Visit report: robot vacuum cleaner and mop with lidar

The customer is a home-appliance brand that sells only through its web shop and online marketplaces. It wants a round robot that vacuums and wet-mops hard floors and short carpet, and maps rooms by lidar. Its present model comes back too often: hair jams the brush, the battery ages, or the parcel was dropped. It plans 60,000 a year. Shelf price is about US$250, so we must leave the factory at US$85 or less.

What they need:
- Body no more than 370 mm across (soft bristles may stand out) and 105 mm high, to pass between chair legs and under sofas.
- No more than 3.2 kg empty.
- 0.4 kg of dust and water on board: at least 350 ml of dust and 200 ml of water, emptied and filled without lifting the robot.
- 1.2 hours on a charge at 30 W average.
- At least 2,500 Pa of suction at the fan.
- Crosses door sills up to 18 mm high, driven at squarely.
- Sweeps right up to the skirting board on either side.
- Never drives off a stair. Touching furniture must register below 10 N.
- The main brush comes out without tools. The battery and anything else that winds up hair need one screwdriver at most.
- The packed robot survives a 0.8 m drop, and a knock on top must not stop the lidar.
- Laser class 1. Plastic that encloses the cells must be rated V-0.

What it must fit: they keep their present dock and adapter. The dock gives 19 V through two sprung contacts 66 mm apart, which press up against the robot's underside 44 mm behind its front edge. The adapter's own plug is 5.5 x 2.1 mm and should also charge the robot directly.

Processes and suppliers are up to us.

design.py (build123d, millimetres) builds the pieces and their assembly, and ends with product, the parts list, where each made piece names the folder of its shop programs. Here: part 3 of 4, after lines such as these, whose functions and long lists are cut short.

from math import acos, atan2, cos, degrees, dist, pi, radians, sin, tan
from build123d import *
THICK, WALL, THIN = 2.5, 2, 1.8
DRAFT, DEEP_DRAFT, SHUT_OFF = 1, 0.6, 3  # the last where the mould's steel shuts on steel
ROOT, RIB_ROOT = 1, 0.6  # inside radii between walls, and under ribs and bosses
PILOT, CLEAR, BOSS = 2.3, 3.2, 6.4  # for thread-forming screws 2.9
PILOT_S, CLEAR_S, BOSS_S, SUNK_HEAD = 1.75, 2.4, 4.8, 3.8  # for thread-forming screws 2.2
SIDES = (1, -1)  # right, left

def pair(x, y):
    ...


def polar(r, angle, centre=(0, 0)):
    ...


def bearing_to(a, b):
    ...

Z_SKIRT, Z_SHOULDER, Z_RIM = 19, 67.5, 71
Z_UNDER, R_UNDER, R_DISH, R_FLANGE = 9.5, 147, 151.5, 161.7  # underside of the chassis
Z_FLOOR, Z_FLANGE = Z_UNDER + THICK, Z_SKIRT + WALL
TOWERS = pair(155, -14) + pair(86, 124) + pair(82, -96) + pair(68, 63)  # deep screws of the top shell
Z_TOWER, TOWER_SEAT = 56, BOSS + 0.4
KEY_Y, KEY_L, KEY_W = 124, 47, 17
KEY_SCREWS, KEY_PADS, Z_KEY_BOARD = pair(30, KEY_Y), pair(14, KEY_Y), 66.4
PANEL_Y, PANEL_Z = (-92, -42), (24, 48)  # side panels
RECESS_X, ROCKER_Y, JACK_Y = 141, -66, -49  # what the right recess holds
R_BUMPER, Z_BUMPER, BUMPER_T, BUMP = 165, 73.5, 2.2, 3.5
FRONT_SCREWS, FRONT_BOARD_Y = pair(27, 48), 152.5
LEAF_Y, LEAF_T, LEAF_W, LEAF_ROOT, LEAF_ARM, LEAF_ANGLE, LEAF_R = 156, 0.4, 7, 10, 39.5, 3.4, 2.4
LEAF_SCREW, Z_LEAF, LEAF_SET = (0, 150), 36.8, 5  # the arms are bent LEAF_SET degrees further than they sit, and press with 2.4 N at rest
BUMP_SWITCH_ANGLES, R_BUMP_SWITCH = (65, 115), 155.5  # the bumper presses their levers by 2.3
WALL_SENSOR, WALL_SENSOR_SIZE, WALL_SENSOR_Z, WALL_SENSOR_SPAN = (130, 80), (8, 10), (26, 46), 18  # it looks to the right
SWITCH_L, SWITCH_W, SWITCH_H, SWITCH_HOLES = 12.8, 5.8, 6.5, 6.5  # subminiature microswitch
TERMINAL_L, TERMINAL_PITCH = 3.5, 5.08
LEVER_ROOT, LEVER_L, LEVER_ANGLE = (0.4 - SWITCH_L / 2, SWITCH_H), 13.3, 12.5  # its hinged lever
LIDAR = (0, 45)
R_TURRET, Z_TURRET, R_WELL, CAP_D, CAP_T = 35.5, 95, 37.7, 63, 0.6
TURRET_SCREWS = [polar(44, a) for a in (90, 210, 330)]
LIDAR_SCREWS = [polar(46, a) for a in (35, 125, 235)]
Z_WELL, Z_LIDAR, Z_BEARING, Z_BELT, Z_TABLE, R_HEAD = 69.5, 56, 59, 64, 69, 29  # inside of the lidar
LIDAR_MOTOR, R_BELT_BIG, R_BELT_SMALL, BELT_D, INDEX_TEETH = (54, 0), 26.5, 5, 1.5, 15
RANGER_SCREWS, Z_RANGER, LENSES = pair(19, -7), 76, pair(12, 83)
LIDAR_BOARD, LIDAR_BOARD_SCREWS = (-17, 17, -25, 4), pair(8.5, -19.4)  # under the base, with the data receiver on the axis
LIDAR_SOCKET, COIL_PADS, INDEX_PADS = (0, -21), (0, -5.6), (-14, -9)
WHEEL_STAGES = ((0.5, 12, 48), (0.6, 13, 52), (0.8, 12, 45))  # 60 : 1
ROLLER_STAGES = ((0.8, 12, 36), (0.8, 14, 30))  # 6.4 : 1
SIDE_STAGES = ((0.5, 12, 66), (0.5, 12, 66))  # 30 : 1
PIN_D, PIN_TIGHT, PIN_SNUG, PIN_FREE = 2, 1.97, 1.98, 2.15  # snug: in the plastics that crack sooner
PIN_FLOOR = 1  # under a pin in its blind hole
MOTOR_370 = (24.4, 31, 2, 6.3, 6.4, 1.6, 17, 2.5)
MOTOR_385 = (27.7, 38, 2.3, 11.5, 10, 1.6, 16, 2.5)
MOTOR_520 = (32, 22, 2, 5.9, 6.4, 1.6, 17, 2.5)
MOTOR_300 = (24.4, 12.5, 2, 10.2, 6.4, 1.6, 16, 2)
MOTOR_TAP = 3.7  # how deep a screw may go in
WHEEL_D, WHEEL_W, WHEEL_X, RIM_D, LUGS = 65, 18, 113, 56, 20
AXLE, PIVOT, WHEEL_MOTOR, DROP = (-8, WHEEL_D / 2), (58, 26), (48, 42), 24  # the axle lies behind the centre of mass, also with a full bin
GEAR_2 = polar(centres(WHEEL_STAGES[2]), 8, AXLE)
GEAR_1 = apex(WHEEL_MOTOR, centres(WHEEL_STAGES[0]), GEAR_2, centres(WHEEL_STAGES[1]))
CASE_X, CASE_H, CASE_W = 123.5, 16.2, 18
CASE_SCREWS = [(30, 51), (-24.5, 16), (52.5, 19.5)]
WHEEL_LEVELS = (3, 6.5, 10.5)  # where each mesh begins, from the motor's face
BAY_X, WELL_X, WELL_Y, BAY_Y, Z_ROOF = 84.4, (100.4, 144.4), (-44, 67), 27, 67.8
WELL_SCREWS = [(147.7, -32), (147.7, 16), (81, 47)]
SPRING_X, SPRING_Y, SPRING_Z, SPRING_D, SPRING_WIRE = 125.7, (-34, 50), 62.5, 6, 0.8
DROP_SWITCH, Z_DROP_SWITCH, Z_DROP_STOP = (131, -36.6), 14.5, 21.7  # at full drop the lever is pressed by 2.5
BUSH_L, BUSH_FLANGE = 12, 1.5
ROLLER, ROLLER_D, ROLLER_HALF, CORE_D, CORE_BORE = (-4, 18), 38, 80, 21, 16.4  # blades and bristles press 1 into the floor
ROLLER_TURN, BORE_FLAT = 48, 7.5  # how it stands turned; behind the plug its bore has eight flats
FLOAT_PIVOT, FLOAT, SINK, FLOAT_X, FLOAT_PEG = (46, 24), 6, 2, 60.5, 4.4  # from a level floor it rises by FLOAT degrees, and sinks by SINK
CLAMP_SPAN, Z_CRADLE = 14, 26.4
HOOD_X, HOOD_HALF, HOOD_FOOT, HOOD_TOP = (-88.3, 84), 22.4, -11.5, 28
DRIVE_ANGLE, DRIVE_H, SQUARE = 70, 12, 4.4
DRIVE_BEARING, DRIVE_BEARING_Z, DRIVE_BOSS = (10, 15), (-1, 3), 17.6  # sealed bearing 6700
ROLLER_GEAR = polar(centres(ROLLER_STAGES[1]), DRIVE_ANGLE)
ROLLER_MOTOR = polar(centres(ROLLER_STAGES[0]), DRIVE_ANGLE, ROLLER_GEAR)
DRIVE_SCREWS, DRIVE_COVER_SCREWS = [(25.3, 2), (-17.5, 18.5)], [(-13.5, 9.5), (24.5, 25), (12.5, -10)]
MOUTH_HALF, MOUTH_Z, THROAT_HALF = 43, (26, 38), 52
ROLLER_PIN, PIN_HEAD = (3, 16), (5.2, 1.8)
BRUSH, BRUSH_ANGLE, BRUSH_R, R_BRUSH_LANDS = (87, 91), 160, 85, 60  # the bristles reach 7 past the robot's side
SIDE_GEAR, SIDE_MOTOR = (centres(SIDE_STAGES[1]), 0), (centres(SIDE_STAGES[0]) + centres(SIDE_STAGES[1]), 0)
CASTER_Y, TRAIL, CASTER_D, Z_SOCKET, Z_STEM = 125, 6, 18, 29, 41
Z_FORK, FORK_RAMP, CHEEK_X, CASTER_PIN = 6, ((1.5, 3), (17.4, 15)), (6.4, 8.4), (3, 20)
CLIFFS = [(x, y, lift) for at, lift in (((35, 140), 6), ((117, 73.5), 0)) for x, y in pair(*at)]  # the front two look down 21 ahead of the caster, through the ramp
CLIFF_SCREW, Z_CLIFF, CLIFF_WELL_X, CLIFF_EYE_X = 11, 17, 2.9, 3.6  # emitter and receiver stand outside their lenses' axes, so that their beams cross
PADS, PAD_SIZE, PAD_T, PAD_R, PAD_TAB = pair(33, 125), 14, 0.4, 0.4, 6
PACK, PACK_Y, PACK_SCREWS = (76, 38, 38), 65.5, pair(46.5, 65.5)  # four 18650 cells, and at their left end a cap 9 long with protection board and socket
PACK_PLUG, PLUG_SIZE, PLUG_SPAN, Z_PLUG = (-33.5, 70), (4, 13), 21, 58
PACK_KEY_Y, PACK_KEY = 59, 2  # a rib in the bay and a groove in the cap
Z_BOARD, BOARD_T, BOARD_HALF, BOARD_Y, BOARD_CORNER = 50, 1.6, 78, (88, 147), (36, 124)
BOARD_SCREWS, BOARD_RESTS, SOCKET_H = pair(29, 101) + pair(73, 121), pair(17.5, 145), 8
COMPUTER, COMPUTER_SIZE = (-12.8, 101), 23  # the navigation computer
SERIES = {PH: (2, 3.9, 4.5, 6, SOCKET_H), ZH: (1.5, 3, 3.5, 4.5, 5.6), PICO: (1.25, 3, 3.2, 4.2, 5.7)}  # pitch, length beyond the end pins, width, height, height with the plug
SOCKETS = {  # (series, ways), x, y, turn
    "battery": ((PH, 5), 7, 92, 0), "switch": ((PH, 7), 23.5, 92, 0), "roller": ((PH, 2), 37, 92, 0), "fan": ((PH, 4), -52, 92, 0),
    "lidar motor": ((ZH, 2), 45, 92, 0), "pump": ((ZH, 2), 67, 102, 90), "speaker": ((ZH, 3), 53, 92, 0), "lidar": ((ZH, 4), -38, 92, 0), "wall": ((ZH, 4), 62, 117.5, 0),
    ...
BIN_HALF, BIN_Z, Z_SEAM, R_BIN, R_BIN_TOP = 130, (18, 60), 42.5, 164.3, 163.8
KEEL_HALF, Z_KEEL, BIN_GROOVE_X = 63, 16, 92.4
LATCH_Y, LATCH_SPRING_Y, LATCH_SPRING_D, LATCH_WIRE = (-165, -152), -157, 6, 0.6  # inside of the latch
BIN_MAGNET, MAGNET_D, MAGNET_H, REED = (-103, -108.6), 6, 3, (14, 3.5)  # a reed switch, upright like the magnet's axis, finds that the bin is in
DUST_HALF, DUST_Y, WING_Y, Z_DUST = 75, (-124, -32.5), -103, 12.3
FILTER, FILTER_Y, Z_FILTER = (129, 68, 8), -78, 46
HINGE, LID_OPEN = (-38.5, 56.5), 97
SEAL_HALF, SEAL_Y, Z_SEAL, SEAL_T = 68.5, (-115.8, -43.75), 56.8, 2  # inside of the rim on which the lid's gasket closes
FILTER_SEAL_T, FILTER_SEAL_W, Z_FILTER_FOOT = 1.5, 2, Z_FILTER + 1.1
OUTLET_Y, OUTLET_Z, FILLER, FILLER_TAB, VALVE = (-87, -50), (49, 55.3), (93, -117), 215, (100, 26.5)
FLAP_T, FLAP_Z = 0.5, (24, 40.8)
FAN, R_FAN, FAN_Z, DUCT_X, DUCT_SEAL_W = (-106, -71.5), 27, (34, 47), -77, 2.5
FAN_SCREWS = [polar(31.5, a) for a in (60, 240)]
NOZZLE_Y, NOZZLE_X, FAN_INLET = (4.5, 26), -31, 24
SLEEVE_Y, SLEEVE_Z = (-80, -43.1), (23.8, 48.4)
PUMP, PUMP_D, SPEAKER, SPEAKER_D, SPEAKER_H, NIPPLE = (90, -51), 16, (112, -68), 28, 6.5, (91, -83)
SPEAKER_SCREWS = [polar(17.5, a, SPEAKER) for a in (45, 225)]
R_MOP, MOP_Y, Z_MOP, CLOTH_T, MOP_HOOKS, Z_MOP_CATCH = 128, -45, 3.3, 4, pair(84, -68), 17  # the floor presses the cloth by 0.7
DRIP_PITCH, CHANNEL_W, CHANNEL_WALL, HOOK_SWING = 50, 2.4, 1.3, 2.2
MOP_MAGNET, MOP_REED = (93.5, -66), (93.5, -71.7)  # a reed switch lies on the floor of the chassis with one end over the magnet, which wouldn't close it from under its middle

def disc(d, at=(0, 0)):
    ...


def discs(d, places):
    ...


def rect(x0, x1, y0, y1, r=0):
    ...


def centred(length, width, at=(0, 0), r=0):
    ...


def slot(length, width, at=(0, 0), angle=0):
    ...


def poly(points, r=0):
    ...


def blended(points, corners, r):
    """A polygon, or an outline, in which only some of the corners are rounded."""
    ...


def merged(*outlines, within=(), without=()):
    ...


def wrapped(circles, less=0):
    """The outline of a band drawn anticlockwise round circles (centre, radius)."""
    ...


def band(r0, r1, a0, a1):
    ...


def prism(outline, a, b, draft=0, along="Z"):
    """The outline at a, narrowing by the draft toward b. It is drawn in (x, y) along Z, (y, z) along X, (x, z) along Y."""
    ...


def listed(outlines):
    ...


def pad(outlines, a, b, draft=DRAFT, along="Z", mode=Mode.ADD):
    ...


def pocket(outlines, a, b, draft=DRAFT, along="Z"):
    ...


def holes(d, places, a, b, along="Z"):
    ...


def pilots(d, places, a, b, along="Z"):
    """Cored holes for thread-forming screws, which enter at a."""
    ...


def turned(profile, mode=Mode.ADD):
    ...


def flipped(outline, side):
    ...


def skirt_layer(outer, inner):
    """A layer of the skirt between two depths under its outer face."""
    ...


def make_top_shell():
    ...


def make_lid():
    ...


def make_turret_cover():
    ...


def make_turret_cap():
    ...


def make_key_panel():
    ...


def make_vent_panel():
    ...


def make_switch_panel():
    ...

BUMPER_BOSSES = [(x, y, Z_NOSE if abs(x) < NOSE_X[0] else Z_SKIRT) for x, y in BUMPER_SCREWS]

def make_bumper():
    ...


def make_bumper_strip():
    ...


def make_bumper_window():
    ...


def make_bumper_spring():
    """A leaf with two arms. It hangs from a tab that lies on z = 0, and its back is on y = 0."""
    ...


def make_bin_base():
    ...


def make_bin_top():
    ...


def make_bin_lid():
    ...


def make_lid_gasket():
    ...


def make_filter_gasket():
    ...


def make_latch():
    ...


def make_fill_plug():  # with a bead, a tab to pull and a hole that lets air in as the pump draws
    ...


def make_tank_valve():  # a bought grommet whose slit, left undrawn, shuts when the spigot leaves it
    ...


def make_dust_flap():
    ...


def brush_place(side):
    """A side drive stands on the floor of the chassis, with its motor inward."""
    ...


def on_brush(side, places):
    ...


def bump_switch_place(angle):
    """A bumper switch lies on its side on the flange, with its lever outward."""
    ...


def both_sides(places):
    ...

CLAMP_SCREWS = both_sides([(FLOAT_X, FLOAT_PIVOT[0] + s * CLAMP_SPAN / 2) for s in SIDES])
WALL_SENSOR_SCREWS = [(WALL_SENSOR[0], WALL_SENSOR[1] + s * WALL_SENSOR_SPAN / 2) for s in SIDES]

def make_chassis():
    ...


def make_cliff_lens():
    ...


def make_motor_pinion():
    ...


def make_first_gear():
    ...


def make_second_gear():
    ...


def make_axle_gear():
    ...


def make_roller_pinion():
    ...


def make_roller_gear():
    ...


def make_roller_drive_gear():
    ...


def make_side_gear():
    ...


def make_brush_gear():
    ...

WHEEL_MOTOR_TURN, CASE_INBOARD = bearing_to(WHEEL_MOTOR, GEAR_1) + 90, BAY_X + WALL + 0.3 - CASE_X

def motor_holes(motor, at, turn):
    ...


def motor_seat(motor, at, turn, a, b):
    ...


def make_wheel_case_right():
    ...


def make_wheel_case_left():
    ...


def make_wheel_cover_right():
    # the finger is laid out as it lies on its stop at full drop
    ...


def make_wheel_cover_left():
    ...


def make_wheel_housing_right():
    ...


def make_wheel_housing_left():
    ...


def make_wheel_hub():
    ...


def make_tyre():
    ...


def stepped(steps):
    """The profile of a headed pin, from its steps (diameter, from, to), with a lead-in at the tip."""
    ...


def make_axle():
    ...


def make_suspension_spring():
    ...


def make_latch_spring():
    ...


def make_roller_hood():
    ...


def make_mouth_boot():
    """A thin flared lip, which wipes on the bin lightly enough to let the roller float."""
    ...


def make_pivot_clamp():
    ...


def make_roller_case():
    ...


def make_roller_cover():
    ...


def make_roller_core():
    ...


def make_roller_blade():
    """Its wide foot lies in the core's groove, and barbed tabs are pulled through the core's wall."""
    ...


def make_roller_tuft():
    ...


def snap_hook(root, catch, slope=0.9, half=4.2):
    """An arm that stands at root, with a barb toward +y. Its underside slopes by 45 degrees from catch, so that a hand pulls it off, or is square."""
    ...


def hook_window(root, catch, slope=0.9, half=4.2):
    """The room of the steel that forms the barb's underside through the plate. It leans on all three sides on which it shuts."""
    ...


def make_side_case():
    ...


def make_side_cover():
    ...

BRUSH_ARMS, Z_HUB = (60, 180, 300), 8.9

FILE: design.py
def make_brush_hub():
    with BuildPart() as p:
        turned([(1.2, 5), (2.5, 5), (2.6, 3), (6.5, 3), (11, 6), (12, Z_HUB), (10.3, Z_HUB), (9.5, 7), (6.5, 5), (4.7, 4.9), (4.5, Z_HUB), (1.2, Z_HUB)])
        pad([rect(10.6, 27, -2.5, 2.5).rotate(Axis.Z, a) for a in BRUSH_ARMS], Z_HUB, Z_HUB - 3.4)
        pocket([rect(13.5, 28, -1.3, 1.3).rotate(Axis.Z, a) for a in BRUSH_ARMS], Z_HUB, Z_HUB - 2, 0)
        pocket(centred(5.1, 5.1, r=0.6), Z_HUB, Z_FLOOR - 5.7)
    return p.part


def make_bristle_tuft():
    """Free, it slopes on to 5 below the floor, which bends its outer third flat."""
    with BuildPart() as p:
        pad(rect(13.6, 28, -1.25, 1.25), Z_HUB - 2, Z_HUB - 0.2, 0)
        for x, z, wide, thick in ((28, Z_HUB - 1.1, 2.5, 1.8), (R_BRUSH_LANDS, 0.7, 6, 1.4), (BRUSH_R, 0.5, 9, 1)):
            with BuildSketch(Plane.YZ.offset(x)):
                with Locations((0, z)):
                    Rectangle(wide, thick)
        loft(ruled=True)
    return p.part


# ======== Caster
STEM_STEPS = ((7, 19.2, 20.4), (4, 20.4, Z_STEM + 0.1), (3.2, Z_STEM + 0.1, Z_STEM + 0.75), (4, Z_STEM + 0.75, Z_STEM + 2.6))


# Two hooks hold the pin by its ends, so that roller and pin pull out by hand for cleaning.
Z_FORK_ROOF = 23.2
CASTER_HOOK = (-Z_FORK_ROOF, 1.25 - CASTER_D / 2, 0.9, 2.4)
CASTER_HOOKS = [Pos(s * (CASTER_PIN[1] / 2 + 0.2), -TRAIL) * Rot(0, 0, s * 90) * Rot(0, 180, 0) for s in SIDES]


def under_fork():
    """Cheeks and skirt slope up in front, and carry a step on from the chassis' ramp to the roller."""
    low, high = FORK_RAMP
    far = polar(40, bearing_to(low, high), low)
    return prism(poly([(low[0], 0), low, far, (far[0], 0)]), -30, 30, 0, "X")


def make_caster_fork():
    with BuildPart() as p:
        turned([(17.4, Z_FORK), (17.1, 23.5), (15.6, 25), (0, 25), (0, Z_FORK_ROOF), (14.8, Z_FORK_ROOF), (15.3, 22.7), (15.7, Z_FORK)])
        pad([rect(s * CHEEK_X[0], s * CHEEK_X[1], -TRAIL - 4.5, 14.5) for s in SIDES], 23.4, FORK_RAMP[0][1], DEEP_DRAFT)
        add(under_fork(), mode=Mode.SUBTRACT)
        pad(disc(8), 24, STEM_STEPS[0][2])
        pad(disc(8), 24, Z_SOCKET - 0.05)
        holes(3.94, [(0, 0)], 0, Z_SOCKET)
        pin = (-TRAIL, CASTER_D / 2 - 0.05)
        pocket(wrapped([(pin, CASTER_PIN[0] / 2 + 0.05), ((-TRAIL, 0), CASTER_PIN[0] / 2 + 0.3)]), -9, 9, 0, "X")
        add([snap_hook(*CASTER_HOOK).moved(place) for place in CASTER_HOOKS])
        add([hook_window(*CASTER_HOOK).moved(place) for place in CASTER_HOOKS], mode=Mode.SUBTRACT)
    return p.part


def make_caster_roller():
    r, half = CASTER_D / 2, CHEEK_X[0] - 0.3
    with BuildPart() as p:
        with BuildSketch(Plane.XZ):
            with BuildLine():
                ThreePointArc((r - 1.2, 0.5 - half), (r, 0), (r - 1.2, half - 0.5))
                Polyline((r - 1.2, half - 0.5), (r - 2.6, half - 0.5), (r - 2.8, 1), (3.4, 1), (3.2, half), (1.6, half), (1.6, -half), (3.2, -half), (3.4, -1), (r - 2.8, -1), (r - 2.6, 0.5 - half), (r - 1.2, 0.5 - half))
            make_face()
        revolve(axis=Axis.Z)
    return p.part


def make_caster_stem():
    with BuildPart() as p:
        turned(stepped(STEM_STEPS))
    return p.part


# ======== Lidar, built about its axis
def make_lidar_base():
    top = Z_LIDAR + WALL
    with BuildPart() as p:
        pad(merged(wrapped([((0, 0), 31), (LIDAR_MOTOR, 14)]), *(wrapped([(at, 3.6), (polar(24, bearing_to((0, 0), at)), 7)]) for at in LIDAR_SCREWS)), Z_LIDAR, top, 0)
        turned([(14.4, top), (18, top), (17.8, Z_BEARING + 6.5), (16.5, Z_BEARING + 6.5), (16.08, Z_BEARING + 6), (16.08, Z_BEARING), (14.4, Z_BEARING)])  # seat of bearing 6804, with room for its adhesive
        turned([(0, top), (4.2, top), (4.2, Z_BEARING + 1), (2.96, Z_BEARING + 1), (2.96, Z_BEARING + 6.5), (2.6, Z_BEARING + 7), (0, Z_BEARING + 7)])
        pad(discs(BOSS_S, LIDAR_BOARD_SCREWS), top, top + 4.4)
        pocket([disc(3), slot(6.6, 2.4, COIL_PADS)], Z_LIDAR, Z_TABLE, DEEP_DRAFT)  # for the light of the data link, and the coil's ends
        holes(5, [(0, 0)], Z_LIDAR, Z_LIDAR + 1.8)  # room for the receiver
        pilots(PILOT_S, LIDAR_BOARD_SCREWS, Z_LIDAR, top + 3.2)
        holes(CLEAR_S, LIDAR_SCREWS, Z_LIDAR, top)
        motor_seat(MOTOR_300, LIDAR_MOTOR, 90, Z_LIDAR, top)
    return p.part


def belt_groove(radius):
    turned(slot(4 + BELT_D, BELT_D + 0.04, (radius + 1.98, Z_BELT)), Mode.SUBTRACT)


def make_lidar_table():
    under, rim = Z_TABLE - WALL, R_BELT_BIG - WALL
    with BuildPart() as p:
        turned([(8.38, Z_BEARING), (9.6, Z_BEARING), (9.94, Z_BEARING + 0.5), (9.94, Z_BEARING + 7), (11.5, Z_BEARING + 7), (11.5, under), (rim - 0.15, under), (rim, Z_BELT - 3), (R_BELT_BIG + 0.6, Z_BELT - 3),
                (R_BELT_BIG + 0.6, under), (R_HEAD, under), (R_HEAD, Z_TABLE), (R_HEAD - 1.55, Z_TABLE), (R_HEAD - 1.55, Z_TABLE + 2), (R_HEAD - 1.9, Z_TABLE + 2.5), (R_HEAD - 3, Z_TABLE + 2.5), (R_HEAD - 3, Z_TABLE), (7.35, Z_TABLE), (7.4, under - 1), (8.3, under - 1)])
        belt_groove(R_BELT_BIG)
        # teeth for the interrupter; the first is narrow, and marks zero
        pad([band(rim + 0.2, rim + 1.5, a - w, a + w) for a, w in ((360 * k / INDEX_TEETH, 6 if k else 3) for k in range(INDEX_TEETH))], Z_BELT - 3, Z_BEARING + 0.2, 0)
        pad(discs(BOSS_S, RANGER_SCREWS), Z_TABLE, Z_RANGER)
        pilots(PILOT_S, RANGER_SCREWS, Z_RANGER, Z_TABLE)
    return p.part


def lens_holes():
    return [prism(disc(8, at), 60, 21, 0, "Y") for at in LENSES]


def make_lidar_hood():
    top = Z_TURRET - 4.5
    with BuildPart() as p:
        corner = (R_HEAD - 1.8, top - 1.5)
        turned(blended([(R_HEAD, Z_TABLE), (R_HEAD - 0.3, top - 1), (R_HEAD - 1.3, top), (0, top), (0, top - 1.5), corner, (R_HEAD - 1.5, Z_TABLE + 2.8), (R_HEAD - 1.5, Z_TABLE)], [corner], ROOT))
        add(lens_holes(), mode=Mode.SUBTRACT)
    return p.part


def make_lidar_pulley():
    with BuildPart() as p:
        pad(disc(2 * R_BELT_SMALL + 1.4), Z_BELT - 2, Z_BELT + 2, 0)
        belt_groove(R_BELT_SMALL)
        holes(MOTOR_300[2] - 0.05, [(0, 0)], Z_BEARING, Z_TABLE)
    return p.part

# ======== Air and water
def duct_mouth(more=0):
    return rect(OUTLET_Y[0] - FAN[1] - more, OUTLET_Y[1] - FAN[1] + more, OUTLET_Z[0] - more, OUTLET_Z[1] + more, 2)


def duct_inside():
    face = DUCT_X - FAN[0]
    room = prism(duct_mouth(), face, -15.5, DEEP_DRAFT, "X")
    return room.fillet(ROOT, room.edges().group_by(Axis.X)[0]).fuse(prism(duct_mouth(12), face, face + 20, 0, "X"))


def make_fan_duct():
    face, foot = DUCT_X - FAN[0], FAN_Z[1]
    with BuildPart() as p:
        pad(rect(-17.3, face + 5, OUTLET_Y[0] - FAN[1] - THIN, OUTLET_Y[1] - FAN[1] + THIN, 3), foot, OUTLET_Z[1] + THIN)
        pad([wrapped([(at, 3.3), (polar(14, bearing_to((0, 0), at)), 6)]) for at in FAN_SCREWS], foot, foot + WALL, 0)
        flange = lambda thick: rect(face - thick, face + 1, OUTLET_Y[0] - FAN[1] - 4, OUTLET_Y[1] - FAN[1] + 4)
        pad(flange(WALL), foot, OUTLET_Z[1] + 4)
        pad(flange(1.4), foot, OUTLET_Z[0] - 4, 0)  # thinner beside the fan
        add(duct_inside(), mode=Mode.SUBTRACT)
        holes(FAN_INLET, [(0, 0)], foot, OUTLET_Z[0] + 1)
        holes(FAN_INLET + 7.6, [(0, 0)], foot, foot + 0.7)  # seat of the fan's gasket
        holes(CLEAR, FAN_SCREWS, foot, foot + WALL)
    return p.part


def make_duct_gasket():
    with BuildPart() as p:
        pad(duct_mouth(DUCT_SEAL_W), 0, 3, 0)
        pocket(duct_mouth(), 0, 3, 0)
    return p.part


def make_fan_gasket():
    with BuildPart() as p:
        add(ring(FAN_INLET, FAN_INLET + 7, 0, 1))
    return p.part


def nozzle_outline(more=0):
    return rect(NOZZLE_Y[0] - more, NOZZLE_Y[1] + more, FAN_Z[0] - more, FAN_Z[1] + more, 1.5 + more)


def make_exhaust_sleeve():
    """It is stretched over the fan's nozzle, closes on the vent panel, and spreads the air over all the panel's holes."""
    outline = lambda less: rect(SLEEVE_Y[0] - FAN[1] + less, SLEEVE_Y[1] - FAN[1] - less, SLEEVE_Z[0] + less, SLEEVE_Z[1] - less, 2.7 - less)
    with BuildPart() as p:
        pad(outline(0), -R_FAN - 0.2, -60, 0, "X")
        pocket(outline(1.2), -R_FAN - 2.2, -60, 0, "X")
        pocket(nozzle_outline(-0.2), 0, -60, 0, "X")
        add(skirt_layer(WALL + 1.15, -30).moved(Pos(-FAN[0], -FAN[1])), mode=Mode.SUBTRACT)
    return p.part


def make_water_spigot():
    with BuildPart() as p:
        pad(centred(9, 9, r=1), 0, WALL + 0.15, 0)
        holes(3, [(0, 0)], -11, 11)
        turned([(0.8, 0), (0.92, -11), (1.5, -11), (1.74, -10), (1.84, 0), (2.07, 0), (2.07, 4), (1.8, 11), (1.05, 11)])  # 3.6 across in the valve's bore of 3.4
    return p.part


def mop_outline(less=0):
    with BuildSketch() as s:
        add(merged(disc(2 * (R_MOP - less)), within=[rect(-150, 150, -150, MOP_Y - less)]))
        fillet(s.vertices().filter_by_position(Axis.Y, MOP_Y - less - 1, 0), 6 - less)
    return s.face()


MOP_HOOK_PLACES = [Pos(*at) * Rot(0, 0, -90 * at[0] / abs(at[0])) for at in MOP_HOOKS]


def mop_channels(width):
    """The water is led to the middle and halved twice, so that its way to each of the four drip holes is equally long."""
    rows = [NIPPLE[1] + k * (CHANNEL_W + CHANNEL_WALL) for k in range(3)]
    run = lambda x0, x1, y0, y1: rect(x0 - width / 2, x1 + width / 2, y0 - width / 2, y1 + width / 2)
    branches = [run(x - reach, x + reach, rows[k], rows[k]) for k, reach, xs in ((1, DRIP_PITCH, [0]), (2, DRIP_PITCH / 2, [-DRIP_PITCH, DRIP_PITCH])) for x in xs]
    links = [run(0, 0, *rows[:2]), *(run(s * DRIP_PITCH, s * DRIP_PITCH, *rows[1:]) for s in SIDES)]
    inlet = slot(width + 2 + HOOK_SWING, width + 2, (NIPPLE[0], NIPPLE[1] + HOOK_SWING / 2), 90)  # it stays under the nipple when the floor drags the mop back
    return merged(inlet, run(0, NIPPLE[0], rows[0], rows[0]), *branches, *links)


DRIPS = [(k * DRIP_PITCH, NIPPLE[1] + 2 * (CHANNEL_W + CHANNEL_WALL)) for k in (-1.5, -0.5, 0.5, 1.5)]


def make_mop_plate():
    top = Z_MOP + WALL
    with BuildPart() as p:
        pad(mop_outline(), Z_MOP, Z_UNDER)
        pocket(mop_outline(1.6), Z_UNDER, top)
        pad([rect(x - 0.7, x + 0.7, MOP_Y - 1, 1 - (R_MOP**2 - x**2) ** 0.5) for x in range(-60, 61, 30)], top, Z_UNDER - 0.5)  # ribs
        pad(mop_channels(CHANNEL_W + 2 * CHANNEL_WALL), top, Z_UNDER)
        pocket(mop_channels(CHANNEL_W), Z_UNDER, top)
        holes(1.5, DRIPS, Z_MOP, top)
        pad(disc(MAGNET_D + 2 * CHANNEL_WALL, MOP_MAGNET), top, top + MAGNET_H)
        holes(MAGNET_D + 0.1, [MOP_MAGNET], top, top + MAGNET_H)
        add([snap_hook(top, Z_MOP_CATCH).moved(place) for place in MOP_HOOK_PLACES])
        add([hook_window(top, Z_MOP_CATCH).moved(place) for place in MOP_HOOK_PLACES], mode=Mode.SUBTRACT)
    return p.part


def make_mop_cloth():
    with BuildPart() as p:
        pad(mop_outline(), 0, CLOTH_T, 0)
    return p.part


# ======== Bare boards
def board(outline, screws, d):
    with BuildPart() as p:
        pad(outline, 0, BOARD_T, 0)
        holes(d, screws, 0, BOARD_T)
    return p.part


MAIN_OUTLINE = [(-BOARD_HALF, BOARD_Y[0]), (BOARD_HALF, BOARD_Y[0]), (BOARD_HALF, BOARD_CORNER[1]), (BOARD_CORNER[0], BOARD_Y[1]), (-BOARD_CORNER[0], BOARD_Y[1]), (-BOARD_HALF, BOARD_CORNER[1])]
KEY_BOARD, FRONT_BOARD, CLIFF_BOARD = (-34.5, 34.5, -11, 11), (-31, 31, -8, 8), (-7.5, CLIFF_SCREW + 3.5, -4.5, 4.5)


def make_main_board():
    return board(poly(MAIN_OUTLINE), BOARD_SCREWS, CLEAR)


def make_key_board():
    return board(rect(*KEY_BOARD), pair(KEY_SCREWS[0][0], 0), CLEAR_S)


def make_front_board():
    return board(rect(*FRONT_BOARD), pair(FRONT_SCREWS[0][0], 0), CLEAR_S)


def make_lidar_board():
    return board(rect(*LIDAR_BOARD), LIDAR_BOARD_SCREWS, CLEAR_S)


def make_cliff_board():
    return board(rect(*CLIFF_BOARD), [(CLIFF_SCREW, 0)], CLEAR_S)


# ======== Bought parts
def pan_screw(d, length, head, height, point):
    with BuildPart() as p:
        turned([(0, -length), (d / 2 - 0.4 * point, -length), (d / 2, point - length), (d / 2, 0), (head / 2, 0), (head / 2, 0.55 * height), (0.33 * head, height), (0, height)])
        pocket([centred(0.5 * head, 0.12 * head), centred(0.12 * head, 0.5 * head)], height, 0.4 * height, 0)
    return p.part


def tapping_screw(d, length):
    return pan_screw(d, length, 1.9 * d, 0.83 * d, 0.8 * d)


def sunk_screw(d, length):
    """Its origin is the top of its head."""
    with BuildPart() as p:
        turned([(0, -length), (0.18 * d, -length), (d / 2, 0.8 * d - length), (d / 2, (d - SUNK_HEAD) / 2), (SUNK_HEAD / 2, 0), (0, 0)])
        pocket([centred(2, 0.5), centred(0.5, 2)], 0, -0.7, 0)
    return p.part


def machine_screw(d, length):
    return pan_screw(d, length, 2 * d, 0.82 * d, 0.3)


def dowel(d, length):
    with BuildPart() as p:
        pad(disc(d), 0, length, 0)
        chamfer(p.edges().filter_by(GeomType.CIRCLE), d / 10)
    return p.part


def make_roller_pin():
    (d, length), (head, height) = ROLLER_PIN, PIN_HEAD
    with BuildPart() as p:
        turned([(0, -height), (head / 4, -height), (head / 2, -0.5), (head / 2, 0), (d / 2, 0), (d / 2, length - 0.4), (d / 2 - 0.4, length), (0, length)])
    return p.part


def ring(bore, outside, a, b):
    with BuildPart() as p:
        pad(disc(outside), a, b, 0)
        holes(bore, [(0, 0)], a, b)
    return p.part


def make_axle_bush():
    with BuildPart() as p:
        add([ring(5, 8, 0, BUSH_L), ring(5, 11, BUSH_L - BUSH_FLANGE, BUSH_L)])
    return p.part


def motor_can(motor):
    d, length, shaft, _, boss, boss_h, _, thread = motor
    with BuildPart() as p:
        pad(disc(d), 0, -length, 0)
        fillet(p.edges().filter_by(GeomType.CIRCLE), 0.8)
        pad(disc(boss), 0, boss_h, 0)
        pad(disc(boss), -length, -length - 1.2, 0)
        holes(d - 6, [(0, 0)], -4, 3 - length)
        holes(shaft + 0.06, [(0, 0)], boss_h, -length - 2)
        holes(thread, motor_holes(motor, (0, 0), 0), 0, -MOTOR_TAP)
    return p.part


def motor_rotor(motor, tail=0):
    d, length, shaft, reach = motor[:4]
    with BuildPart() as p:
        pad(disc(shaft), reach, -length - 1.2 - tail, 0)
        pad(disc(d - 7), -4.1, 3.1 - length, 0)
    return p.part


def make_encoder_board():
    back = -MOTOR_370[1]
    with BuildPart() as p:
        pad(disc(23), back, back - 1.2, 0)
        holes(MOTOR_370[4] + 0.1, [(0, 0)], back, back - 2)
        pad([centred(3, 4, polar(9, a)) for a in (-45, 45)], back - 1.2, back - 3, 0)
    return p.part


def make_fan_casing():
    low, high = FAN_Z
    with BuildPart() as p:
        pad([disc(2 * R_FAN)], low, high, 0)
        pad(nozzle_outline(), 0, NOZZLE_X, 0, "X")
        pad([wrapped([(at, 3.3), (polar(22, bearing_to((0, 0), at)), 4.5)]) for at in FAN_SCREWS], high - WALL, high, 0)
        pad(disc(28), low, low - 18, 0)
        pocket(disc(2 * R_FAN - 4.4, (0, 0.8)), low + 1.5, high - 1.5, 0)
        pocket(rect(NOZZLE_Y[0] + 1.4, NOZZLE_Y[1] - 1.4, low + 1.5, high - 1.5), -4, NOZZLE_X, 0, "X")
        holes(FAN_INLET, [(0, 0)], high, high - 2)
        holes(20, [(0, 0)], low - 3, low - 14)
        holes(3.06, [(0, 0)], low + 2, low - 17)
        holes(CLEAR, FAN_SCREWS, high, low)
    return p.part


def make_fan_impeller():
    low, high = FAN_Z
    with BuildPart() as p:
        pad(disc(3), low - 16.5, low + 5, 0)
        pad(disc(19), low - 3.1, low - 13.9, 0)
        pad(disc(46), low + 2, low + 3, 0)
        pad([slot(15, 1, polar(15.5, a), a - 40) for a in range(0, 360, 40)], low + 3, high - 2, 0)
    return p.part


def make_range_module():
    with BuildPart() as p:
        pad(rect(-22, 22, -12, 12, 3), Z_RANGER, Z_RANGER + 1.2, 0)
        pad(rect(-16, 16, -10, 10, 2), Z_RANGER + 1.2, Z_RANGER + 12, 0)
        pad(discs(7.5, LENSES), 10, 21, 0, "Y")
        holes(CLEAR_S, RANGER_SCREWS, Z_RANGER, Z_RANGER + 2)
    return p.part


def make_lidar_belt():
    with BuildPart() as p:
        path = wrapped([((0, 0), R_BELT_BIG), (LIDAR_MOTOR, R_BELT_SMALL)]).outer_wire()
        with BuildSketch(Plane(path @ 0, z_dir=path % 0)):
            Circle(BELT_D / 2)
        sweep(path=path)
    return p.part


def make_interrupter():
    with BuildPart() as p:
        pad(centred(7, 3.4), 0, 2.8, 0)
        pocket(centred(2.6, 4), 2.8, 0.8, 0)
    return p.part


def make_microswitch():
    with BuildPart() as p:
        pad(centred(SWITCH_L, SWITCH_W), 0, SWITCH_H, 0)
        holes(2, pair(SWITCH_HOLES / 2, 1.8), -4, 4, "Y")
        pad([centred(0.9, 0.4, (k * TERMINAL_PITCH, 0)) for k in (-1, 0, 1)], 0, -TERMINAL_L, 0)
    return p.part


def make_switch_lever():
    under = [LEVER_ROOT, polar(LEVER_L, LEVER_ANGLE, LEVER_ROOT)]
    with BuildPart() as p:
        pad(poly(under + [polar(0.3, LEVER_ANGLE + 90, at) for at in under[::-1]]), -1.8, 1.8, 0, "Y")
    return p.part


def make_socket(series, ways):
    pitch, ends, width, height, mated = SERIES[series]
    span = pitch * (ways - 1)
    with BuildPart() as p:
        pad(centred(span + ends, width), 0, height, 0)
        pad(centred(span + ends - 0.7, width - 1.1), height, mated, 0)
        pocket(centred(span - 0.4, 1, (0, width / 2)), height, 2, 0)  # key
    return p.part


def make_key_pad():
    with BuildPart() as p:
        pad(disc(8), 0, 7, 0)
    return p.part


def make_battery():
    with BuildPart() as p:
        pad(centred(PACK[1], PACK[2], r=9), -PACK[0] / 2, PACK[0] / 2, 0, "X")
        socket = (PACK_PLUG[0], PACK_PLUG[1] - PACK_Y)
        pocket(centred(PLUG_SIZE[0] + 0.4, PLUG_SIZE[1] + 0.4, socket), PACK[2] / 2, PACK[2] / 2 - 7, 0)  # in the cap, beyond the cells' ends
        pocket(centred(2 * PACK_KEY + 0.6, PACK_KEY + 0.8, (-PACK[0] / 2, PACK_KEY_Y - PACK_Y)), PACK[2] / 2, -PACK[2] / 2, 0)
    return p.part


def make_battery_plug():
    """Three blades in a shroud with a tapered nose, for plus, minus and the thermistor. The pack slides onto them as it goes in."""
    nose = Z_FLOOR + PACK[2] - 4 - Z_PLUG
    with BuildPart() as p:
        pad(slot(PLUG_SPAN + BOSS_S, BOSS_S + 0.6, angle=90), 0, BOARD_T, 0)
        pad(centred(*PLUG_SIZE), 0, nose, 0)
        pad(centred(*PLUG_SIZE), nose, nose - 2, 25)
        holes(CLEAR_S, [(0, s * PLUG_SPAN / 2) for s in SIDES], 0, BOARD_T)
    return p.part


def make_wall_sensor():
    (depth, width), height = WALL_SENSOR_SIZE, WALL_SENSOR_Z[1] - WALL_SENSOR_Z[0]
    with BuildPart() as p:
        pad(centred(depth, width), 0, height, 0)
        pad(slot(WALL_SENSOR_SPAN + BOSS_S, BOSS_S, angle=90), 0, BOARD_T, 0)
        pad(discs(5, [(0, 5), (0, height - 5)]), depth / 2, depth / 2 + 1.5, 0, "X")  # lenses
        holes(CLEAR_S, [(0, s * WALL_SENSOR_SPAN / 2) for s in SIDES], 0, BOARD_T)
    return p.part


def make_reed_switch():
    with BuildPart() as p:
        pad(centred(*REED, r=0.5), 0, REED[1], 0)
    return p.part


def make_magnet():
    with BuildPart() as p:
        pad(disc(MAGNET_D), 0, MAGNET_H, 0)
        chamfer(p.edges().filter_by(GeomType.CIRCLE), 0.2)
    return p.part


def make_computer():
    with BuildPart() as p:
        pad(centred(COMPUTER_SIZE, COMPUTER_SIZE), 0, 1, 0)
        pad(centred(COMPUTER_SIZE - 3, COMPUTER_SIZE - 3, r=0.5), 1, 3, 0)  # its shield
    return p.part


def make_filter():
    length, width, height = FILTER
    folds = [(4.5 - length / 2 + 3 * k, 1 + 5.2 * (k % 2)) for k in range(41)]
    with BuildPart() as p:
        pad(centred(length, width, r=1), 0, height, 0)
        pocket(centred(length - 9.5, width - 8), 0, height, 0)
        pad(poly(folds + [(x, z + 0.9) for x, z in folds[::-1]]), 3.5 - width / 2, width / 2 - 3.5, 0, "Y")
        tab = [(0.5 - width / 2, height), (3.5 - width / 2, height), (22 - width / 2, height + 2.3)]  # a tab to lift it by
        pad(poly(tab + [(y, z + 0.5) for y, z in tab[::-1]]), -9, 9, 0, "X")
    return p.part


def make_pump():
    with BuildPart() as p:
        pad(disc(PUMP_D), 0, 22, 0)
        fillet(p.edges().group_by(Axis.Z)[0], 0.8)
        pad(disc(PUMP_D + 1), 22, 34, 0)
        pad(discs(3.4, pair(4, 0)), 34, 40, 0)
        holes(1.8, pair(4, 0), 40, 33)
    return p.part


def make_speaker():
    ears = [(x - SPEAKER[0], y - SPEAKER[1]) for x, y in SPEAKER_SCREWS]
    with BuildPart() as p:
        turned([(SPEAKER_D / 2 - 1.5, 0), (SPEAKER_D / 2, 0), (SPEAKER_D / 2, SPEAKER_H), (7, SPEAKER_H), (7, 8), (0, 8), (0, 2.5), (5, 2.5)])
        pad([slot(9, 5.6, (0.88 * x, 0.88 * y), bearing_to((0, 0), (x, y))) for x, y in ears], SPEAKER_H - 1, SPEAKER_H, 0)
        holes(CLEAR_S, ears, 0, SPEAKER_H)
    return p.part


def make_rocker_switch():
    with BuildPart() as p:
        pad(centred(19, 12.7), 0, -11, 0)
        pocket([centred(1.9, 5, at) for at in pair(8.55, 0)], 0, -10, 0)
        pad([flipped(poly([(8.7, -10), (9.5, -10), (10.05, -2.2), (10.05, -1.65), (9.25, -1.65)]), s) for s in SIDES], -2, 2, 0, "Y")  # spring wings
        pad(centred(21, 15), 0, 2, 0)
        pad(poly([(-8.3, 2), (8.3, 2), (8.3, 5.1), (0, 3.1), (-8.3, 3.1)]), -5, 5, 0, "Y")
        pad([centred(0.8, 4.8, at) for at in pair(3.5, 0)], -11, -17.1, 0)
    return p.part


def make_jack():
    with BuildPart() as p:
        turned([(0, -13), (3.25, -13), (3.25, -8), (4, -8), (4, 0), (5, 0), (5, 2), (2.85, 2), (2.85, -7), (1, -7), (1, 0), (0, 0)])
    return p.part


def make_jack_nut():
    with BuildPart() as p:
        with BuildSketch():
            RegularPolygon(6.5, 6, major_radius=False, rotation=30)
            Circle(4, mode=Mode.SUBTRACT)
        extrude(amount=4)
    return p.part


def make_e_clip():
    with BuildPart() as p:
        add(ring(3.2, 7, 0, 0.6))
        pocket(poly([(0, 1.35), (1, 1.35), (4, 2.2), (4, -2.2), (1, -1.35), (0, -1.35)]), 0, 0.6, 0)
    return p.part


# ======== Places
DOWN = Rot(180, 0, 0)  # turns a piece over
AT_LIDAR, AT_ROLLER, AT_FAN, AT_BUMPER, AT_CASTER = Pos(*LIDAR), Pos(0, *ROLLER), Pos(*FAN), Pos(0, BUMP), Pos(0, CASTER_Y)
ENCODER_TAIL, TUBE_D, Z_PANEL, Z_SOCKETS = 4.1, 4, sum(PANEL_Z) / 2, Z_BOARD + BOARD_T


def across(x):
    """Its x, y and z are the robot's y, z and x."""
    return Plane.YZ.offset(x).location


def outboard(side, x, at=(0, 0), turn=0):
    """On an axis through (y, z), pointing away from the robot's middle."""
    return across(side * x) * Pos(*at) * Rot(0, 0, turn) * (DOWN if side < 0 else Pos())


def in_wheel(side, at, level, turn=0):
    return outboard(side, CASE_X + level, at, turn)


def in_drive(at, level, turn=0):
    return AT_ROLLER * outboard(1, HOOD_X[1] + level, at, turn)


def in_side(side, at, level, turn=0):
    return brush_place(side) * Pos(*at, level) * Rot(0, 0, turn)


def gear_turns(stages, places, last=0):
    """How far each gear stands turned so that its teeth mesh, from the motor's pinion to the last wheel."""
    turns = [last]
    for (_, small, big), pinion, wheel in reversed(list(zip(stages, places, places[1:]))):
        way = bearing_to(wheel, pinion)
        turns.insert(0, way + 180 + 180 / small + (way - turns[0]) * big / small)
    return turns


def cliff_place(x, y, lift):
    """A cliff board looks down, with its screw toward the middle."""
    return Pos(x, y, Z_CLIFF + lift + BOARD_T) * (Rot(0, 180, 0) if x > 0 else DOWN)


def socket_places(*wanted):
    return [Pos(x, y, Z_SOCKETS) * Rot(0, 0, turn) for kind, x, y, turn in SOCKETS.values() if kind == wanted]


WHEEL_TURNS = gear_turns(WHEEL_STAGES, [WHEEL_MOTOR, GEAR_1, GEAR_2, AXLE])
ROLLER_TURNS = gear_turns(ROLLER_STAGES, [ROLLER_MOTOR, ROLLER_GEAR, (0, 0)], ROLLER_TURN)
SIDE_TURNS = gear_turns(SIDE_STAGES, [SIDE_MOTOR, SIDE_GEAR, (0, 0)])
SWITCH_PLACES = [*map(bump_switch_place, BUMP_SWITCH_ANGLES), *(Pos(s * DROP_SWITCH[0], DROP_SWITCH[1], Z_DROP_SWITCH) * Rot(0, 0, 90 - 90 * s) for s in SIDES)]
AT_FRONT_BOARD = AT_BUMPER * Plane((0, FRONT_BOARD_Y - BOARD_T, FRONT_SCREWS[0][1]), x_dir=(-1, 0, 0), z_dir=(0, 1, 0)).location
AT_INTERRUPTER = AT_LIDAR * Pos(WALL - R_BELT_BIG - 0.85, 0, Z_LIDAR + WALL)
AT_MOUTH = AT_ROLLER * Pos(0, -HOOD_HALF - 0.6, HOOD_FOOT) * Rot(90 - DRAFT, 0, 0) * Pos(0, MOUTH_Z[0] - ROLLER[1] - HOOD_FOOT)
AT_BRUSH, AT_LIDAR_BOARD = AT_ROLLER * Rot(ROLLER_TURN, 0, 0), AT_LIDAR * Pos(0, 0, Z_LIDAR - BOARD_T)
AT_SPIGOT = Pos(VALVE[0], WING_Y + 2.5, VALVE[1]) * Rot(-90, 0, 0)
AT_REED = Pos(BIN_MAGNET[0], WING_Y + 2.6, Z_FLOOR - 1) * Rot(DEEP_DRAFT, 0, 0) * Plane((0, 0, BIN_Z[0] + MAGNET_H / 2 - Z_FLOOR + 1), x_dir=(0, 0, 1), z_dir=(0, 1, 0)).location  # on the wall of the bin's bay
AT_MOP_REED = Pos(*MOP_REED, Z_FLOOR) * Rot(0, 0, 90)


# ======== Words for the product
X, Y, Z = (1, 0, 0), (0, 1, 0), (0, 0, 1)
LEFT, BACK, UNDER = (-1, 0, 0), (0, -1, 0), (0, 0, -1)
HANDS = ((1, "right", 1), (2, "left", -1))  # number of the copy, name, side
WHITE, BLACK, GREY, NATURAL = "white plastic", "black plastic", "grey plastic", "#e8e4d8 plastic"


def made(material, finish, *names, **more):
    return {name: {"folder": name.lower().replace(" ", "_"), "material": material, "finish": finish, **more} for name in names}


def standard(size, *names):
    return {name: {"bought": size} for name in names}


def bought(name, what, material, finish, grams, **more):
    return {name: {"bought": what, "material": material, "finish": finish, "grams": grams, **more}}


def motor_unit(name, what, motor, can, rotor):
    threads = [{"male": False, "d": motor[7], "pitch": {2: 0.4, 2.5: 0.45}[motor[7]], "from": [*at, 0], "to": [*at, -MOTOR_TAP]} for at in motor_holes(motor, (0, 0), 0)]
    return {**bought(f"{name} motor", what, "steel", "zinc steel", can, threads=threads), **bought(f"{name} rotor", what, "steel", "steel", rotor)}


def copies(name, count, k=1):
    """The k-th set of so many copies."""
    return [f"{name}-{count * (k - 1) + n + 1}" for n in range(count)]


def each(k, *names):
    return [f"{name}-{k}" for name in names]


def point(place, *at):
    return [round(v, 2) for v in (place * Pos(*at)).position]


def hinge(name, on, at, axis, **more):
    return {"name": name, "type": "hinge", "on": on, "moves": name, "at": list(at), "axis": list(axis), **more}


def slide(name, on, at, axis, travel, **more):
    return {"name": name, "type": "slide", "on": on, "moves": name, "at": list(at), "axis": list(axis), "range": [0, travel], **more}


def gear_train(stages, joints, gears):
    """From the motor's pinion to the last wheel, each shaft follows the next."""
    return [{"follows": joints[k], "drive": joints[k + 1], "ratio": -big / small, "between": gears[k:k + 2]} for k, (_, small, big) in enumerate(stages)]


def put(what, way=None, travel=30, **more):
    return {"put": listed(what), **({"from": list(way), "travel": travel} if way else {}), **more}


def radial(angle):
    """Outward from the roller's axis."""
    return (0, *(round(v, 4) for v in polar(1, angle + ROLLER_TURN + 90)))


def group(name, *steps):
    return {"group": name, "steps": list(steps)}


def course(corners, radius):
    """Straight runs, bent at each corner: the places where bends begin and end, each with its heading and a direction across it."""
    corners = [Vector(c) for c in corners]
    ways = [(b - a).normalized() for a, b in zip(corners, corners[1:])]
    beside = ways[0].cross(ways[1]).normalized()
    stations = [(corners[0], ways[0], beside)]
    for corner, before, after in zip(corners[1:], ways, ways[1:]):
        angle = before.get_angle(after)
        back = radius * tan(radians(angle) / 2)
        if (corner - before * back - stations[-1][0]).length > 0.5:
            stations.append((corner - before * back, before, beside))
        beside = beside.rotate(Axis((0, 0, 0), before.cross(after)), angle)
        stations.append((corner + after * back, after, beside))
    return stations + [(corners[-1], ways[-1], beside)] * ((corners[-1] - stations[-1][0]).length > 0.5)


def cable(d, finish, stations, offset=0, start="frame", body="frame"):
    return {"d": d, "finish": finish, "through": [[body if k else start, [round(v, 2) for v in at + beside * offset], [round(v, 3) for v in way]] for k, (at, way, beside) in enumerate(stations)]}


def tube(*corners, body="frame"):
    return cable(TUBE_D, "clear", course(corners, 3.1 * TUBE_D), start=body, body=body)


def lead(d, colour, *corners, start="frame"):
    return [cable(d, f"{name} rubber", course(corners, 3.6 * d), s * d / 2, start) for s, name in zip(SIDES, (colour, "black"))]


def harness(socket, d, colour, *corners, start="frame", aside=0):
    """A lead to a socket of the main board. A corner without a height lies at that of the last run."""
    (series, _), x, y, _ = SOCKETS[socket]
    run, top = Z_SOCKETS + SOCKET_H + 3.6 * d, Z_SOCKETS + SERIES[series][-1]
    return lead(d, colour, *((*c, run)[:3] for c in (*corners, (x + aside, y))), (x + aside, y, top), start=start)


def along_rim(side, level, rear=WELL_Y[0] - 6):
    """The way between a wheel housing and the rim, where the leads lie one above the other."""
    x, z = WELL_X[1] + 2.2, Z_BOARD + 2.5 * level
    return [(side * x, rear, z), (side * x, WELL_Y[1] - 3.5, z), (side * (x - 6.6), WELL_Y[1] + 3.5, z), (side * WELL_X[0], BOARD_Y[0] - 6, z)]


def up_to_rim(side, level, x, y, z, **more):
    way = along_rim(side, level, **more)
    return [(x, y, z), (x, y, way[0][2]), *way]


def side_leads(k, hand, s):
    """The leads that each side has."""
    motor, charge_pad = on_brush(s, [SIDE_MOTOR])[0], (PADS[k - 1][0], PADS[k - 1][1] + 4.5)
    cliff, side_cliff = (point(cliff_place(*CLIFFS[n])) for n in (k - 1, k + 1))
    encoder, bump, drop = (WHEEL_MOTOR[0], WHEEL_MOTOR[1] + 9.5), point(SWITCH_PLACES[k - 1], 0, 0.2, -2.5), (s * DROP_SWITCH[0], DROP_SWITCH[1] - 0.2, Z_FLOOR + 1)
    behind, low, rim = WELL_Y[0] - 3.7, Z_FLANGE + 1.3, along_rim(s, 0, rear=WELL_Y[0] + 3.3)
    return [
        *harness(f"{hand} wheel", 1.4, "red", (s * (CASE_X - MOTOR_370[1] - 1.2), *encoder), (s * 77, *encoder), (s * 77, 68), start=f"{hand} arm"),
        *harness(f"{hand} brush", 1.1, "red", (motor[0], motor[1] + MOTOR_520[0] / 2, 43), (motor[0], 144, 43), (motor[0], 144)),
        *harness(f"{hand} cliff", 1.2, "blue", cliff, (*cliff[:2], 38), (s * 42, 148, 38), (s * 42, 148)),
        *harness(f"{hand} side cliff", 1.2, "blue", side_cliff, side_cliff[:2]),
        *harness(f"{hand} pad", 1.1, "red", (*charge_pad, Z_FLOOR + PAD_T), (*charge_pad, 42), (s * 35.5, 150.5, 42), (s * 35.5, 150.5)),
        *harness(f"{hand} bump", 0.9, "yellow", bump, bump[:2]),
        *harness(f"{hand} drop", 0.9, "yellow", drop, (drop[0], behind, drop[2]), (drop[0], behind, low), (rim[0][0], behind, low), (*rim[0][:2], low), *rim, (s * 90, 112)),
    ]


def wheel_steps(k, hand, s):
    out, inward = (s, 0, 0), (-s, 0, 0)
    return [
        group(f"{hand} wheel", put(each(k, "Wheel hub")), put(each(k, "Tyre"), in_place="poured"), put(each(k, "Axle"), inward, 45)),  # the tyre is injected round the hub
        group(f"{hand} arm", put(f"Wheel case {hand}-1"), put(each(k, "Axle bush"), out), put(each(k, "Wheel motor", "Wheel rotor"), inward), put(each(k, "Encoder board"), inward, 10),
              put(each(k, "Encoder magnet"), inward, 10), put(copies("Wheel motor screw", 2, k), out), put(each(k, "Motor pinion"), out), put(copies("Wheel gear pin", 2, k), out),
              put(each(k, "First gear"), out), put(each(k, "Second gear"), out), put(f"@{hand} wheel", inward, 60), put(each(k, "Axle gear"), out),
              put(f"Wheel cover {hand}-1", out), put(copies("Wheel case screw", 3, k), out)),
        group(f"{hand} wheel module", put(f"Wheel housing {hand}-1"), put(f"@{hand} arm", UNDER, 60), put(each(k, "Pivot pin"), out, 65), put(each(k, "Suspension spring"), Z, 15)),
        put(f"@{hand} wheel module", Z, 70), put(copies("Wheel housing screw", 3, k), UNDER),
    ]


def side_steps(k, hand):
    return [
        group(f"{hand} brush motor", put(each(k, "Side cover")), put(each(k, "Brush motor", "Brush rotor"), Z, 15), put(copies("Brush motor screw", 2, k), UNDER, 15), put(f"Motor pinion-{k + 2}", UNDER, 15)),
        group(f"{hand} side drive", put(each(k, "Side case")), put(each(k, "Side gear pin"), Z), put(each(k, "Brush gear"), Z), put(each(k, "Side gear"), Z), put(f"@{hand} brush motor", Z)),
        put(f"@{hand} side drive", Z, 60), put(copies("Side drive screw", 3, k), Z, 50),
    ]


if __name__ == "__main__":
    screw, long_screw, small_screw, slim_screw, motor_screw = tapping_screw(2.9, 9.5), tapping_screw(2.9, 13), tapping_screw(2.2, 6.5), tapping_screw(2.2, 9.5), machine_screw(2.5, 5)
    pinion, hub, tyre, axle = make_motor_pinion(), make_wheel_hub(), make_tyre(), make_axle()
    first_gear, second_gear, axle_gear, side_gear, brush_gear = make_first_gear(), make_second_gear(), make_axle_gear(), make_side_gear(), make_brush_gear()
    side_case, side_cover, brush_hub, tuft = make_side_case(), make_side_cover(), make_brush_hub(), make_bristle_tuft()
    blade, bristles, lens, cliff_board = make_roller_blade(), make_roller_tuft(), make_cliff_lens(), make_cliff_board()
    wheel_level, magnet_level = WHEEL_X - CASE_X, -MOTOR_370[1] - 1.2 - ENCODER_TAIL

    assembly = Compound(children=[
        make_chassis(),  # Chassis-1
        make_top_shell(),  # Top shell-1
        *[Pos(*at, Z_TOWER - WALL) * DOWN * screw for at in TOWERS],  # Tower screw
        make_lid(),  # Lid-1
        AT_LIDAR * make_turret_cover(),  # Turret cover-1
        *[AT_LIDAR * Pos(*at, Z_WELL + THIN) * small_screw for at in TURRET_SCREWS],  # Turret screw
        AT_LIDAR * Pos(0, 0, Z_TURRET - CAP_T) * make_turret_cap(),  # Turret cap-1
        Pos(0, KEY_Y) * make_key_panel(),  # Key panel-1
        Pos(0, KEY_Y, Z_KEY_BOARD + BOARD_T) * Rot(0, 180, 0) * make_key_board(),  # Key board-1
        *[Pos(*at, Z_KEY_BOARD + BOARD_T) * make_key_pad() for at in KEY_PADS],  # Key pad
        *[Pos(*at, Z_KEY_BOARD) * DOWN * small_screw for at in KEY_SCREWS],  # Key board screw
        make_vent_panel(),  # Vent panel-1
        make_switch_panel(),  # Switch panel-1
        outboard(1, RECESS_X, (ROCKER_Y, Z_PANEL)) * make_rocker_switch(),  # Main switch-1
        outboard(1, RECESS_X, (JACK_Y, Z_PANEL)) * make_jack(),  # Charging jack-1
        outboard(1, RECESS_X - 1.6, (JACK_Y, Z_PANEL)) * DOWN * make_jack_nut(),  # Jack nut-1
        AT_BUMPER * make_bumper(),  # Bumper-1
        AT_BUMPER * make_bumper_window(),  # Bumper window-1
        AT_FRONT_BOARD * make_front_board(),  # Front board-1
        *[AT_FRONT_BOARD * Pos(x, 0) * DOWN * small_screw for x, _ in FRONT_SCREWS],  # Front board screw
        AT_BUMPER * make_bumper_strip(),  # Bumper strip-1
        *[AT_BUMPER * Pos(x, y, z - BUMPER_T + 0.1) * DOWN * sunk_screw(2.2, 9.5) for x, y, z in BUMPER_BOSSES],  # Strip screw
        Pos(0, LEAF_Y, Z_LEAF) * make_bumper_spring(),  # Bumper spring-1
        Pos(*LEAF_SCREW, Z_LEAF + LEAF_T) * screw,  # Spring screw-1
        Pos(*WALL_SENSOR, WALL_SENSOR_Z[0]) * make_wall_sensor(),  # Wall sensor-1
        *[Pos(*at, WALL_SENSOR_Z[0] + BOARD_T) * small_screw for at in WALL_SENSOR_SCREWS],  # Wall sensor screw
        *[place * make_reed_switch() for place in (AT_REED, AT_MOP_REED)],  # Reed switch
        Pos(*BIN_MAGNET, BIN_Z[0]) * make_magnet(),  # Bin magnet-1
        Pos(*MOP_MAGNET, Z_MOP + WALL) * make_magnet(),  # Mop magnet-1
        *[place * make_microswitch() for place in SWITCH_PLACES],  # Microswitch
        *[place * make_switch_lever() for place in SWITCH_PLACES],  # Switch lever
        make_bin_base(),  # Bin base-1
        make_bin_top(),  # Bin top-1
        make_bin_lid(),  # Bin lid-1

        Pos(0, 0, BIN_Z[1] - THIN - SEAL_T) * make_lid_gasket(),  # Lid gasket-1
        *[outboard(s, DUST_HALF - 8.3, HINGE) * dowel(2, 8) for s in SIDES],  # Hinge pin
        make_latch(),  # Latch-1
        Pos(0, LATCH_SPRING_Y, Z_KEEL + THIN) * make_latch_spring(),  # Latch spring-1
        Pos(0, FILTER_Y, Z_FILTER) * make_filter_gasket(),  # Filter gasket-1
        Pos(0, FILTER_Y, Z_FILTER_FOOT) * make_filter(),  # Filter-1
        Pos(0, DUST_Y[1] - WALL, Z_SEAM) * Rot(90 - DEEP_DRAFT, 0, 0) * Pos(0, sum(FLAP_Z) / 2 - Z_SEAM) * make_dust_flap(),  # Dust flap-1
        Pos(*FILLER, BIN_Z[1] - THIN) * make_fill_plug(),  # Fill plug-1
        Pos(VALVE[0], WING_Y, VALVE[1]) * Rot(90, 0, 0) * make_tank_valve(),  # Tank valve-1
        make_wheel_housing_right(),  # Wheel housing right-1
        make_wheel_housing_left(),  # Wheel housing left-1
        *[Pos(*at, Z_SKIRT) * DOWN * screw for at in both_sides(WELL_SCREWS)],  # Wheel housing screw
        *[outboard(s, BAY_X, PIVOT) * dowel(4, 60) for s in SIDES],  # Pivot pin
        *[Pos(s * SPRING_X, SPRING_Y[0], SPRING_Z) * Rot(-90, 0, 0) * make_suspension_spring() for s in SIDES],  # Suspension spring
        across(CASE_X) * make_wheel_case_right(),  # Wheel case right-1
        across(-CASE_X) * make_wheel_case_left(),  # Wheel case left-1
        across(CASE_X) * make_wheel_cover_right(),  # Wheel cover right-1
        across(-CASE_X) * make_wheel_cover_left(),  # Wheel cover left-1
        *[in_wheel(s, at, CASE_H - 0.2) * small_screw for s in SIDES for at in CASE_SCREWS],  # Wheel case screw
        *[in_wheel(s, WHEEL_MOTOR, 0, WHEEL_MOTOR_TURN) * motor_can(MOTOR_370) for s in SIDES],  # Wheel motor
        *[in_wheel(s, WHEEL_MOTOR, 0) * motor_rotor(MOTOR_370, ENCODER_TAIL) for s in SIDES],  # Wheel rotor
        *[in_wheel(s, WHEEL_MOTOR, 0) * make_encoder_board() for s in SIDES],  # Encoder board
        *[in_wheel(s, WHEEL_MOTOR, magnet_level) * ring(MOTOR_370[2] + 0.05, 15, 0, 2) for s in SIDES],  # Encoder magnet
        *[in_wheel(s, at, THIN) * motor_screw for s in SIDES for at in motor_holes(MOTOR_370, WHEEL_MOTOR, WHEEL_MOTOR_TURN)],  # Wheel motor screw
        in_wheel(1, WHEEL_MOTOR, WHEEL_LEVELS[0] - 0.4, WHEEL_TURNS[0]) * pinion,  # Motor pinion-1
        in_wheel(-1, WHEEL_MOTOR, WHEEL_LEVELS[0] - 0.4, WHEEL_TURNS[0]) * pinion,  # Motor pinion-2
        *[in_wheel(s, at, PIN_FLOOR) * dowel(PIN_D, 16) for s in SIDES for at in (GEAR_1, GEAR_2)],  # Wheel gear pin
        *[in_wheel(s, GEAR_1, WHEEL_LEVELS[0], WHEEL_TURNS[1]) * first_gear for s in SIDES],  # First gear
        *[in_wheel(s, GEAR_2, WHEEL_LEVELS[1], WHEEL_TURNS[2]) * second_gear for s in SIDES],  # Second gear
        *[in_wheel(s, AXLE, WHEEL_LEVELS[2]) * axle_gear for s in SIDES],  # Axle gear
        *[in_wheel(s, AXLE, -4) * make_axle_bush() for s in SIDES],  # Axle bush
        *[in_wheel(s, AXLE, 0) * axle for s in SIDES],  # Axle
        *[in_wheel(s, AXLE, wheel_level) * hub for s in SIDES],  # Wheel hub
        *[in_wheel(s, AXLE, wheel_level) * tyre for s in SIDES],  # Tyre
        AT_ROLLER * make_roller_hood(),  # Roller hood-1
        AT_MOUTH * make_mouth_boot(),  # Mouth boot-1
        *[Pos(s * FLOAT_X, FLOAT_PIVOT[0], Z_CRADLE) * make_pivot_clamp() for s in SIDES],  # Pivot clamp
        *[Pos(*at, Z_CRADLE + WALL) * screw for at in CLAMP_SCREWS],  # Clamp screw
        in_drive((0, 0), 0) * make_roller_case(),  # Roller case-1
        *[in_drive(at, THIN) * small_screw for at in DRIVE_SCREWS],  # Roller case screw
        in_drive((0, 0), 0) * make_roller_cover(),  # Roller cover-1
        *[in_drive(at, DRIVE_H + THIN) * small_screw for at in DRIVE_COVER_SCREWS],  # Roller cover screw
        in_drive(ROLLER_MOTOR, 0, DRIVE_ANGLE + 90) * motor_can(MOTOR_385),  # Roller motor-1
        in_drive(ROLLER_MOTOR, 0) * motor_rotor(MOTOR_385),  # Roller rotor-1
        *[in_drive(at, THIN) * motor_screw for at in motor_holes(MOTOR_385, ROLLER_MOTOR, DRIVE_ANGLE + 90)],  # Roller motor screw
        in_drive(ROLLER_MOTOR, DRIVE_H - 5.2, ROLLER_TURNS[0]) * make_roller_pinion(),  # Roller pinion-1
        in_drive(ROLLER_GEAR, 0) * dowel(PIN_D, 14),  # Roller gear pin-1
        in_drive(ROLLER_GEAR, DRIVE_H - 1.4, ROLLER_TURNS[1]) * DOWN * make_roller_gear(),  # Roller gear-1
        in_drive((0, 0), 0) * ring(DRIVE_BEARING[1] - 2.3, DRIVE_BEARING[1], *DRIVE_BEARING_Z),  # Drive bearing outer ring-1
        in_drive((0, 0), 0) * ring(DRIVE_BEARING[0], DRIVE_BEARING[0] + 2.3, *DRIVE_BEARING_Z),  # Drive bearing inner ring-1
        in_drive((0, 0), 0, ROLLER_TURN) * make_roller_drive_gear(),  # Roller drive gear-1
        AT_BRUSH * make_roller_core(),  # Roller core-1
        *[AT_BRUSH * Rot(a, 0, 0) * blade for a in (0, 180)],  # Roller blade
